We need our own single-phase bridge rectifier for the mains power supplies we build, the part that turns AC into DC ahead of the big capacitor. Figure on 2,000,000 a year, at 30 cents each or less leaving the factory. It has to deliver 7 A mean into that capacitor at 50 or 60 Hz, block 800 V peaks and survive a 200 A half wave at switch-on. It sits inside an enclosure, gets switched on and off daily for ten years, and must be UL 94 V-0.

The boards and heat sinks exist already, laid out for the KBU pattern: four holes in a row at 5.08 mm, 1.4 to 1.6 mm across, in the order minus, AC, AC, plus. The sink face is 4.7 mm behind the hole row and can reach 90 °C at the part. One M3.5 screw with an 8 mm washer holds the part to it at 0.5 N m. The tapped hole is 10.5 to 12 mm above the board, depending on the build. The sink is earthed, and I don't want a separate insulating pad, so the part itself has to pass 1250 V AC to the sink. You have 26 mm along the row, 8 mm out from the sink and 21 mm above the board. Keep it under 9 g, since it hangs on its solder joints until the screw goes in.

Boards get washed after soldering, so it can't sit flat on them. Some builds mount it high, so leave at least 20 mm of usable connection below the part. Each connection should take a 20 N straight pull. People fit these by hand, and they must be able to tell the plus end at a glance, both before and after soldering.

# The design

**What the brief turns into**

1. **Current.** A capacitor draws its current in short pulses, so I rate the part at 10 A mean on a plain load and take off a fifth for a capacitor, which leaves 8 A. A rectified sine of 10 A mean is 11.1 A rms. The current always passes two diodes in series, and I allow 5.25 W a chip, 21 W in all.
2. **Heat.** Glass-passivated chips may run at 150 °C. With the sink side at 90 °C, that leaves 60 K between chip and sink.
3. **Force.** The screw at 0.5 N m pulls about 0.5 / (0.2 × 0.0035) = 714 N. Each lead must hold 20 N.

**Getting heat out through an insulator**

4. **The insulation is moulded in.** The copper under the chips is at several potentials and the sink is earthed, so bare copper at the back would need the pad that the brief rules out. A ceramic substrate would conduct better, but it is one more bought piece in a 30 cent part. I use epoxy moulding compound filled with crystalline silica: 2.3 W/m K, V-0, about 15 kV/mm.
5. **The copper lies by the back face, not in the lead row.** A flat frame level with the leads is simpler to stamp, but it leaves 4.4 mm of resin behind it. Even at 14 W (7 A × 2 V, with nothing added for a capacitor's pulses), spread over the whole 380 mm² back, the drop is 14 × 0.0044 / (2.3 × 0.00038) = 70 K, which is over the limit. I put the plates 1.0 mm from the back and fold a flange forward from each to reach its lead.
6. **The copper covers about half of the back.** The four plates show the sink about 200 mm². The average drop is 21 × 0.001 / (2.3 × 0.0002) = 46 K. The plus plate is the hard case, with two chips on about 58 mm².

**Four chips the same way up**

7. **Every cathode faces down.** Turning two chips over would spread the heat more evenly, but the anode is ringed by a glassed groove only 0.1 mm deep, and a flat pad would bring copper and solder right up to it. With all cathodes down, the plus plate carries two chips, each AC plate one and the minus plate none.
8. **The right AC plate hooks over the screw slot.** Between the slot's window and the plus plate there is room for a stem 2.0 mm wide, and a chip is 3.3 mm square. Its chip therefore sits on the left, above the other AC chip.
9. **Plates are 0.6 mm copper, at least 2.0 mm wide in the current path**, which gives 1.2 mm². Plates of 1.2 mm would add about 1.2 g and break the 9 g limit. Gaps between plates are 0.8 mm.
10. **Clips join the anodes to the plates.** Aluminium bond wire of 0.5 mm would take four wires a chip to match a clip's 2.2 × 0.3 = 0.66 mm², or 32 million wires a year. Three short clips and one long one do the job; the long one bridges the right AC plate. A 0.25 mm boss lifts each foot off the chip's glassed rim, and the arch can flex as the parts heat and cool.

**Leads that fit the holes and stay in**

11. **The leads are round wire, not tongues of the frame.** A 0.6 mm tongue that enters a 1.4 mm hole can be 1.26 mm wide at most, or 0.76 mm². Wire of 1.25 mm gives 1.23 mm² and runs at 9 A/mm².
12. **A flat head, 2.2 mm across, sits behind a 1.5 mm fork in the flange.** A pull draws the head against copper that is itself locked in resin.

**The outside**

13. **The slot is 3.7 × 5.8 mm at its narrowest.** An M3.5 screw can sit 1.15 mm either side of centre, so it reaches holes from about 10.2 to 12.4 mm above the board.
14. **Two sloping feet** hold the underside about 1.6 mm off the board.
15. **Plus is marked twice**: by a lead 4.5 mm longer before soldering, and by a 4.5 × 3.6 mm cut corner afterwards.

**Making two million a year**

- **Body:** transfer moulded under vacuum, 48 at a time, about 42,000 shots a year. Potting in a cup would put the cup's floor in the heat path as well. The tool parts at the back edge and steps up to the lead row along the underside. The body has 1° of draft, with the slot drafted both ways from the lead row.
- **Back wall:** eight pairs of mould pins pinch the plates while the resin flows, then draw back before it gels. The back pins leave marks sunk 0.05 mm, so nothing stands proud against the sink.
- **Plates:** one progressive die makes all four as one tied frame, so they share one thickness and arrive in register.
- **Clips:** progressive die, with bends of one thickness inside radius.
- **Leads:** cut from wire and cold headed; tinned after moulding.
- **Bought:** diode chips, 3.3 × 3.3 × 0.3 mm, 1000 V, with solderable faces.

**Order of assembly**

1. Lay the frame on the pilot pins of the soldering jig.
2. Lay the four leads, gripped in a clamp, into the forks from the front. Dispense solder paste.
3. Place four chips, anodes up, put paste on their tops, then place the clips. A top jig holds both within 0.1 mm.
4. Reflow every joint in one pass at about 330 °C. The solder is lead-rich and melts near 300 °C, so board soldering won't loosen it.
5. Cut the frame's ties. Each plate now hangs on its own lead in the clamp.
6. Mould the body round the circuit, cure, and take off the clamp.
7. Tin the leads, then test voltage drop, leakage and insulation.

**Check against the brief**

- **7 A into a capacitor:** rated 8 A; to be tested.
- **800 V peaks:** met by 1000 V chips. Outside the chips themselves, the closest unlike copper is about 0.6 mm apart, where a clip rises past its chip's edge: 1.3 kV/mm.
- **200 A half wave:** designed for 240 A; to be tested. A clip takes 200² × 0.01 / 2 = 200 A²s at 50 Hz and warms by about 2 K. Anything larger needs the appliance's fuse.
- **Sink side at 90 °C:** to be tested; this is the tightest point. Straight through the wall, the plus plate's 10.5 W would drop 79 K at full rating, and at the brief's 7 A, seven eighths of the 8 A allowed into a capacitor, 9.2 W would drop 69 K. Both are over the 60 K, so the part relies on sideways spreading, with which I estimate 44 K at full rating. That leaves 16 K for the joint between body and sink, which must be worked out before release; if it needs more, the plus plate must be wider. All of this depends on the 2.3 W/m K compound; an ordinary grade won't do.
- **1250 V to the sink:** to be tested. The peak is 1770 V over 0.95 mm at the pin marks, 1.9 kV/mm. The sink must stay earthed.
- **Room:** met, at 23.2 mm wide, 6.8 mm deep and about 18.9 mm above the board.
- **Under 9 g:** met, about 8.0 g (2.34 cm³ of resin × 2.1 = 4.9 g, plus 3.1 g of copper). The conductive compound costs about 0.5 g of that.
- **Board holes and sink position:** met; 5.08 mm pitch, leads at most 1.3 mm over the tin for holes of at least 1.4 mm, lead row 4.7 mm from the back.
- **Screw:** met for height. Under the washer, 714 N on about 26 mm² is 27 MPa; silica-filled epoxy bears 100 MPa or more in compression, so that is met too.
- **20 N pull:** 16 MPa in the wire; the anchorage is to be tested.
- **20 mm of lead:** met, 23.4 mm below the feet.
- **Washing:** to be tested. The gap is 1.6 mm at the middle leads, but the feet begin at the outer ones and cut it to about 0.9 mm on their outer sides.
- **Plus end visible:** met, by the longer lead before soldering and the cut corner after.
- **V-0:** the compound's grade is V-0, but the rating depends on thickness, so its UL listing must be checked for the 1.0 mm back wall.
- **Ten years of daily switching:** to be tested by temperature cycling.
- **30 cents:** not costed; it needs quotes for chips, compound and tooling. The stamped frame, clips, wire leads and single reflow serve it.
- **Still open:** the pins' timing needs moulding trials. The solder contains lead, so the buyer must say whether the markets for these supplies allow it.
- **Accepted:** a failed part can only be replaced.

design.py (build123d, millimetres) builds the pieces and their assembly, and ends with product, the parts list, where each made piece names the folder of its shop programs. Its other words: bodies: what moves as one, the first standing still; joins: how the copies of a body hold; order: each copy with the way it comes from, and how far; stands: false if it is held, hung or bolted down; mounted: what a wall, door or bench holds; part_of: the larger machine; yearly: how many are made in a year; spec: the ratings, loads, sizes and flows of such a product; tools: tool points with their payload.

FILE: design.py
"""In-line single-phase bridge rectifier, KBU outline, 10 A, 1000 V.

Body frame: x across, y up from the underside, z toward the marked face from the plane of the leads.
"""
from math import atan2, cos, tan

from build123d import *


# Body
WIDTH, HEIGHT, THICK = 23.2, 17.3, 6.8
FRONT = 2.1  # lead row to the marked face, 1.7 to 2.3 on the KBU outline
BACK = THICK - FRONT  # lead row to the face that sits on the heat sink
CUT_X, CUT_Y = 4.5, 3.6  # cut corner over the plus lead
FOOT_X, FOOT_DROP, FOOT_R, TOE_R = 6.9, 1.7, 12, 0.6
SLOT_W, SLOT_L, SLOT_Y = 3.7, 5.8, 9.7  # KBU slot for a No. 6 or M3.5 heat sink screw
EDGE_R = 0.3
DRAFT = 1  # the rim from the back face, the underside and the slot both ways from the lead row
WALL = 1.2  # resin above and below the plates and round the slot
BACK_WALL = 1  # resin between the plates and the heat sink, which most of the heat crosses
# The grade of epoxy moulding compound to order: the 10 A rating needs its conductivity
RESIN = {"filler": "crystalline silica", "w_per_m_k": 2.3, "g_per_cm3": 2.1, "flame": "UL 94 V-0", "kv_per_mm": 15}

# Leads, in the order minus, AC, AC, plus
LEAD_D = 1.25  # bare wire; the KBU outline's 1.2 to 1.3 holds over the tin
LEAD_OUT, PLUS_EXTRA = 25, 4.5
PITCH = 5.08
LEAD_X = [(i - 1.5) * PITCH for i in range(4)]
HEAD_D, HEAD_H, HEAD_R, NECK_R = 2.2, 0.5, 0.15, 0.1  # flat head that anchors a lead

# Plates: the four parts of one lead frame; they lie by the back face, and a forked flange on each takes its lead
PLATE_T, PLATE_BEND_R, CORNER_R = 0.6, 0.5, 0.4
GAP, BAR = 0.8, 2  # resin between two plates; narrowest copper
FORK_W, PRONG = 1.5, 0.9  # the prongs stand this far past the lead's axis
FORK_Z = BACK - BACK_WALL
FLANGE_Z = FORK_Z + PRONG
SEAT_Y = WALL + PLATE_T  # where a lead's head bears
ROOT_Y = SEAT_Y + PLATE_BEND_R  # where a flange's bend starts
TOP_Y = HEIGHT - WALL
OUTER_X, CLEAR_X, CLEAR_R = 10.5, 3.1, 2  # the frame's sides; its window round the slot
CLEAR_LOW, CLEAR_HIGH = SLOT_Y - SLOT_L / 2 - WALL, SLOT_Y + SLOT_L / 2 + WALL
MIDDLE_X, STEM_X = GAP / 2, CLEAR_X + BAR  # edges of the AC flanges
INNER_X = STEM_X + GAP  # inner edge of the outer flanges
PAD_X = OUTER_X - BAR - GAP  # outer edge of the AC pads
PAD = PAD_X - CLEAR_X  # width of a chip's pad
PAD_A_LOW, PAD_A_HIGH = 4, 9.6
CUT_ANGLE = atan2(CUT_Y, CUT_X)
CUT_LOW = HEIGHT - CUT_Y + (WIDTH / 2 - OUTER_X) * tan(CUT_ANGLE) - WALL / cos(CUT_ANGLE)
CUT_TOP_X = OUTER_X - (TOP_Y - CUT_LOW) / tan(CUT_ANGLE)

# Each plate's corners (x, y, any special radius), anticlockwise from the right end of its bend
MINUS_OUTLINE = [
    (-INNER_X, ROOT_Y), (-INNER_X, PAD_A_LOW - GAP), (BAR - OUTER_X, PAD_A_LOW - GAP),
    (BAR - OUTER_X, TOP_Y), (-OUTER_X, TOP_Y), (-OUTER_X, ROOT_Y)]
LEFT_AC_OUTLINE = [
    (-MIDDLE_X, ROOT_Y), (-MIDDLE_X, CLEAR_LOW), (-CLEAR_X, CLEAR_LOW, CLEAR_R), (-CLEAR_X, PAD_A_HIGH),
    (-PAD_X, PAD_A_HIGH), (-PAD_X, PAD_A_LOW), (-STEM_X, PAD_A_LOW), (-STEM_X, ROOT_Y)]
RIGHT_AC_OUTLINE = [
    (STEM_X, ROOT_Y), (STEM_X, TOP_Y), (-PAD_X, TOP_Y), (-PAD_X, PAD_A_HIGH + GAP), (-CLEAR_X, PAD_A_HIGH + GAP),
    (-CLEAR_X, CLEAR_HIGH, CLEAR_R), (CLEAR_X, CLEAR_HIGH, CLEAR_R), (CLEAR_X, CLEAR_LOW, CLEAR_R),
    (MIDDLE_X, CLEAR_LOW), (MIDDLE_X, ROOT_Y)]
PLUS_OUTLINE = [(OUTER_X, ROOT_Y), (OUTER_X, CUT_LOW), (CUT_TOP_X, TOP_Y), (INNER_X, TOP_Y), (INNER_X, ROOT_Y)]
# Middles of the frame's four columns: minus bar, AC pads, right AC stem, plus plate
COLUMN_X = MINUS_X, AC_X, LAND_X, PLUS_X = BAR / 2 - OUTER_X, PAD / 2 - PAD_X, CLEAR_X + BAR / 2, OUTER_X - PAD / 2

# Diode chips A to D: cathode on a pad, anode toward the marked face
CHIP, CHIP_T, ANODE, GROOVE = 3.3, 0.3, 2.6, 0.1
CHIP_C_Y, CHIP_D_Y = 4.4, 10.7
PLUS_MIDDLE_Y = (CHIP_C_Y + CHIP_D_Y) / 2
CHIP_AT = [(AC_X, PAD_A_LOW + PAD / 2), (AC_X, PAD_A_HIGH + GAP + PAD / 2), (PLUS_X, CHIP_C_Y), (PLUS_X, CHIP_D_Y)]

# Clips: soft jumpers, each arched from an anode to a land on a plate to its left
CLIP_T, CLIP_W, CLIP_BEND_R, CLIP_FOOT, CLIP_ARCH = 0.3, 2.2, 0.3, 1.2, 1.9
ANODE_FOOT, BOSS_D, BOSS_H = 2.4, 1.2, 0.25  # a boss stands the foot and its solder off the chip's glassed rim
SHORT_SPAN = AC_X - MINUS_X
LONG_SPAN = PLUS_X - LEAD_X[1]  # bridges the right AC plate

# Pairs of mould pins pinch the plates here and so set BACK_WALL; they draw back before the resin gels
PIN_INSET, PLUS_PIN = 0.6, (7, 14.6)
PIN_AT = [*[(x, PAD_A_HIGH - PIN_INSET) for x in (MINUS_X, AC_X)], *[(x, PLUS_MIDDLE_Y) for x in (LAND_X, PLUS_X)],
          *[(x, TOP_Y - PIN_INSET) for x in (MINUS_X, AC_X, LAND_X)], PLUS_PIN]
MARK_D, MARK_DEPTH = 2, 0.05  # the back pins leave sunken marks, so that nothing stands proud on the heat sink

# Places in the body frame
PLATE_PLACE = Location((0, 0, -FORK_Z))
CHIP_PLACES = [PLATE_PLACE * Location((x, y, PLATE_T)) for x, y in CHIP_AT]
SHORT_CLIP_PLACES, LONG_CLIP_PLACE = [CHIP_PLACES[i] for i in (0, 1, 3)], CHIP_PLACES[2]
LEAD_PLACES = [Location((x, SEAT_Y, 0), (-90, 0, 0)) for x in LEAD_X]
UPRIGHT = Location((0, 0, LEAD_OUT + PLUS_EXTRA), (90, 0, 0))


def plate(outline, lead_x):
    """A flat copper plate with a forked flange along its lower edge."""
    (right, _), (left, _) = outline[0], outline[-1]
    with BuildPart() as part:
        with BuildSketch() as flat:
            Polygon(*[corner[:2] for corner in outline], align=None)
            for x, y, *radius in outline[1:-1]:
                fillet(flat.vertices().sort_by_distance((x, y, 0))[0], radius[0] if radius else CORNER_R)
        extrude(amount=PLATE_T)
        with BuildSketch(Plane.YZ.offset(left)):
            with BuildLine():
                middle = SEAT_Y - PLATE_T / 2
                FilletPolyline((ROOT_Y + PLATE_T / 2, PLATE_T / 2), (middle, PLATE_T / 2), (middle, FLANGE_Z),
                               radius=PLATE_BEND_R + PLATE_T / 2)
            trace(line_width=PLATE_T)
        extrude(amount=right - left, dir=(1, 0, 0))
        with BuildSketch(Plane.XZ.offset(-SEAT_Y)):
            with Locations((lead_x, FLANGE_Z)):
                SlotCenterToCenter(2 * PRONG, FORK_W, rotation=90)
        extrude(amount=PLATE_T, mode=Mode.SUBTRACT)
        fillet(part.edges().filter_by(Axis.Y).group_by(Axis.Z)[-1], CORNER_R)
    return part.part


def make_minus_plate():
    return plate(MINUS_OUTLINE, LEAD_X[0])


def make_left_ac_plate():
    return plate(LEFT_AC_OUTLINE, LEAD_X[1])


def make_right_ac_plate():
    return plate(RIGHT_AC_OUTLINE, LEAD_X[2])


def make_plus_plate():
    return plate(PLUS_OUTLINE, LEAD_X[3])


def make_lead(out=LEAD_OUT):
    """A headed wire; its origin is under the head."""
    with BuildPart() as part:
        Cylinder(HEAD_D / 2, HEAD_H, align=(Align.CENTER, Align.CENTER, Align.MIN))
        fillet(part.edges().filter_by(GeomType.CIRCLE), HEAD_R)
        Cylinder(LEAD_D / 2, SEAT_Y + out, align=(Align.CENTER, Align.CENTER, Align.MAX))
        fillet(part.edges().filter_by(GeomType.CIRCLE).filter_by_position(Axis.Z, 0, 0).sort_by(SortBy.RADIUS)[0], NECK_R)
    return part.part


def make_plus_lead():
    return make_lead(LEAD_OUT + PLUS_EXTRA)


def make_diode_chip():
    # The groove round the anode is drawn without its glass
    with BuildPart() as part:
        with BuildSketch():
            Rectangle(CHIP, CHIP)
        extrude(amount=CHIP_T - GROOVE)
        with BuildSketch():
            Rectangle(ANODE, ANODE)
        extrude(amount=CHIP_T)
    return part.part


def clip_path(span):
    """The middle of the strip, from the land's foot to the anode's; the origin is under the chip."""
    land_leg, anode_leg = (foot / 2 + CLIP_BEND_R + CLIP_T / 2 for foot in (CLIP_FOOT, ANODE_FOOT))
    land, anode, crown = (z + CLIP_T / 2 for z in (0, CHIP_T + BOSS_H, CLIP_ARCH))
    return [(-span - CLIP_FOOT / 2, land), (land_leg - span, land), (land_leg - span, crown),
            (-anode_leg, crown), (-anode_leg, anode), (ANODE_FOOT / 2, anode)]


def make_short_clip(span=SHORT_SPAN):
    with BuildPart() as part:
        with BuildSketch(Plane.XZ):
            with BuildLine():
                FilletPolyline(*clip_path(span), radius=CLIP_BEND_R + CLIP_T / 2)
            trace(line_width=CLIP_T)
        extrude(amount=CLIP_W / 2, both=True)
        for z, mode in ((CHIP_T, Mode.ADD), (CHIP_T + CLIP_T, Mode.SUBTRACT)):  # the boss and its hollow
            with Locations((0, 0, z + BOSS_H / 2)):
                Cone(BOSS_D / 2, BOSS_D / 2 + BOSS_H, BOSS_H, mode=mode)
    return part.part


def make_long_clip():
    return make_short_clip(LONG_SPAN)


def bridge():
    """The soldered circuit that the body is moulded round."""
    with BuildPart() as part:
        with Locations(PLATE_PLACE):
            add([make_minus_plate(), make_left_ac_plate(), make_right_ac_plate(), make_plus_plate()])
        with Locations(*CHIP_PLACES):
            add(make_diode_chip())
        with Locations(*SHORT_CLIP_PLACES):
            add(make_short_clip())
        with Locations(LONG_CLIP_PLACE):
            add(make_long_clip())
        with Locations(*LEAD_PLACES[:3]):
            add(make_lead())
        with Locations(LEAD_PLACES[3]):
            add(make_plus_lead())
        with BuildSketch(Plane.XZ.offset(-SEAT_Y)):  # solder fills the forks
            with Locations(*[(x, 0) for x in LEAD_X]):
                Rectangle(FORK_W + 2 * CORNER_R, 2 * PRONG)
        extrude(amount=PLATE_T)
    return part.part


def envelope():
    """The outside of the body."""
    side, below = WIDTH / 2, -2 * FOOT_DROP
    with BuildSketch() as openings:  # the room between the feet, and the slot
        with BuildLine():
            Polyline((side, -FOOT_DROP), (side, below), (-side, below), (-side, -FOOT_DROP))
            RadiusArc((-side, -FOOT_DROP), (-FOOT_X, 0), -FOOT_R)
            Line((-FOOT_X, 0), (FOOT_X, 0))
            RadiusArc((FOOT_X, 0), (side, -FOOT_DROP), -FOOT_R)
        make_face()
        with Locations((0, SLOT_Y)):
            SlotOverall(SLOT_L, SLOT_W, rotation=90)
    with BuildPart() as part:
        with BuildSketch(Plane.XY.offset(-BACK)):
            Polygon((side, below), (side, HEIGHT - CUT_Y), (side - CUT_X, HEIGHT), (-side, HEIGHT), (-side, below), align=None)
        extrude(amount=THICK, taper=DRAFT)
        for face in openings.faces():
            for depth in (FRONT, -BACK):
                with BuildPart(mode=Mode.SUBTRACT) as core:
                    extrude(face, amount=depth, dir=(0, 0, 1))
                    draft(core.faces().filter_by(Axis.Z, reverse=True), Plane.XY, -DRAFT if depth > 0 else DRAFT)
        fillet([edge for edge in part.edges() if edge.bounding_box().max.Y < -FOOT_DROP / 2], TOE_R)
        fillet(part.faces().sort_by(Axis.Z)[-1].edges(), EDGE_R)
        with Locations(*[(x, y, -BACK) for x, y in PIN_AT]):
            Cylinder(MARK_D / 2, 2 * MARK_DEPTH, mode=Mode.SUBTRACT)
    return part.part


def make_body():
    with BuildPart() as part:
        add(envelope())
        add(bridge(), mode=Mode.SUBTRACT)
    return part.part


if __name__ == "__main__":
    lead, chip, short_clip = make_lead(), make_diode_chip(), make_short_clip()
    assembly = Compound(children=[
        UPRIGHT * make_body(),  # Body-1
        UPRIGHT * PLATE_PLACE * make_minus_plate(),  # Minus plate-1
        UPRIGHT * PLATE_PLACE * make_left_ac_plate(),  # Left AC plate-1
        UPRIGHT * PLATE_PLACE * make_right_ac_plate(),  # Right AC plate-1
        UPRIGHT * PLATE_PLACE * make_plus_plate(),  # Plus plate-1
        *[UPRIGHT * place * lead for place in LEAD_PLACES[:3]],  # Lead
        UPRIGHT * LEAD_PLACES[3] * make_plus_lead(),  # Plus lead-1
        *[UPRIGHT * place * chip for place in CHIP_PLACES],  # Diode chip
        *[UPRIGHT * place * short_clip for place in SHORT_CLIP_PLACES],  # Short clip
        UPRIGHT * LONG_CLIP_PLACE * make_long_clip(),  # Long clip-1
    ])

PLATES = ["Minus plate-1", "Left AC plate-1", "Right AC plate-1", "Plus plate-1"]
LEADS = ["Lead-1", "Lead-2", "Lead-3", "Plus lead-1"]
CHIPS = [f"Diode chip-{n}" for n in (1, 2, 3, 4)]
CLIPS = ["Short clip-1", "Short clip-2", "Long clip-1", "Short clip-3"]
# Chips A to D are copies 1 to 4: C and B conduct while the left AC lead is positive, D and A while the right one is
CATHODE_PLATES = [PLATES[i] for i in (1, 2, 3, 3)]  # left AC, right AC, plus, plus
ANODE_PLATES = [PLATES[i] for i in (0, 0, 1, 2)]  # minus, minus, left AC, right AC
# Lead-rich solder, reflowed in one pass at about 330 C; its layers of 0.05 are not drawn
SOLDERED = [*zip(LEADS, PLATES), *zip(CHIPS, CATHODE_PLATES), *zip(CLIPS, CHIPS), *zip(CLIPS, ANODE_PLATES)]
COPPER = {"material": "copper ETP", "finish": "copper"}
TINNED = {"material": "copper ETP", "finish": "matt grey tin"}  # tinned after moulding; the buried end stays bare

product = {
    "name": "Single-phase bridge rectifier, KBU outline, 10 A 1000 V",
    "yearly": 2000000,
    "pieces": {
        "Body": {"folder": "body", "material": "epoxy moulding compound", "grade": RESIN, "finish": "black plastic"},
        "Minus plate": {"folder": "minus_plate", **COPPER},
        "Left AC plate": {"folder": "left_ac_plate", **COPPER},
        "Right AC plate": {"folder": "right_ac_plate", **COPPER},
        "Plus plate": {"folder": "plus_plate", **COPPER},
        "Short clip": {"folder": "short_clip", **COPPER},
        "Long clip": {"folder": "long_clip", **COPPER},
        "Lead": {"folder": "lead", **TINNED},
        "Plus lead": {"folder": "plus_lead", **TINNED},
        "Diode chip": {"bought": "glass-passivated rectifier diode chip 3.3 x 3.3 x 0.3, 1000 V 10 A 5.25 W, solderable faces",
                       "material": "silicon", "finish": "dark grey", "grams": 0.007},
    },
    "bodies": {"rectifier": ["Body-1"]},
    "joins": [*[[a, b, "solder"] for a, b in SOLDERED],
              *[["Body-1", copy, "overmould"] for copy in PLATES + LEADS + CHIPS + CLIPS]],
    "order": [
        {"put": PLATES},  # as one frame on its rail, on the pilot pins of the soldering jig
        # The four leads come gripped in a clamp, which carries the soldered circuit until the body is cured
        {"put": LEADS, "from": [0, -1, 0], "travel": 10},
        # Windows in the top jig, on the same pilot pins, hold chips and clips within 0.1 while the solder is molten
        {"put": CHIPS, "from": [0, -1, 0], "travel": 10},
        {"put": CLIPS, "from": [0, -1, 0], "travel": 10},
        {"put": ["Body-1"], "from": [0, -1, 0], "travel": 10},
    ],
    "stands": False,
    "mounted": ["Body-1"],  # screwed to a heat sink
    "part_of": "mains power supply",
    "spec": {
        # 700 V rms, 1000 V peak reverse, 50 or 60 Hz; the surge is the peak of one half wave; the fuse is the appliance's
        "volts": 700, "amps": 10, "hz": 50, "ka": 0.24, "watts_lost": 21,
        "cooling": "back face on a heat sink", "grams": 8.0,
        "size": [WIDTH, THICK, HEIGHT + LEAD_OUT + PLUS_EXTRA],
        "mates": [["Body-1", "KBU heat sink face with a slot for a No. 6 screw"],
                  *[[copy, "KBU lead for a board hole of 1.4 to 1.6 at a pitch of 5.08"] for copy in LEADS]],
        "swap": {"pull": [0, 0, 1], "grip": "Body-1", "live": False, "tools": True},  # unscrewed and unsoldered
        "loads": [*[{"on": copy, "newtons": 23, "way": [0, 0, -1]} for copy in LEADS],  # pull test
                  {"on": "Body-1", "newtons": 800, "way": [0, 1, 0]}],  # the screw at 0.56 N m, straight through into the heat sink
    },
}
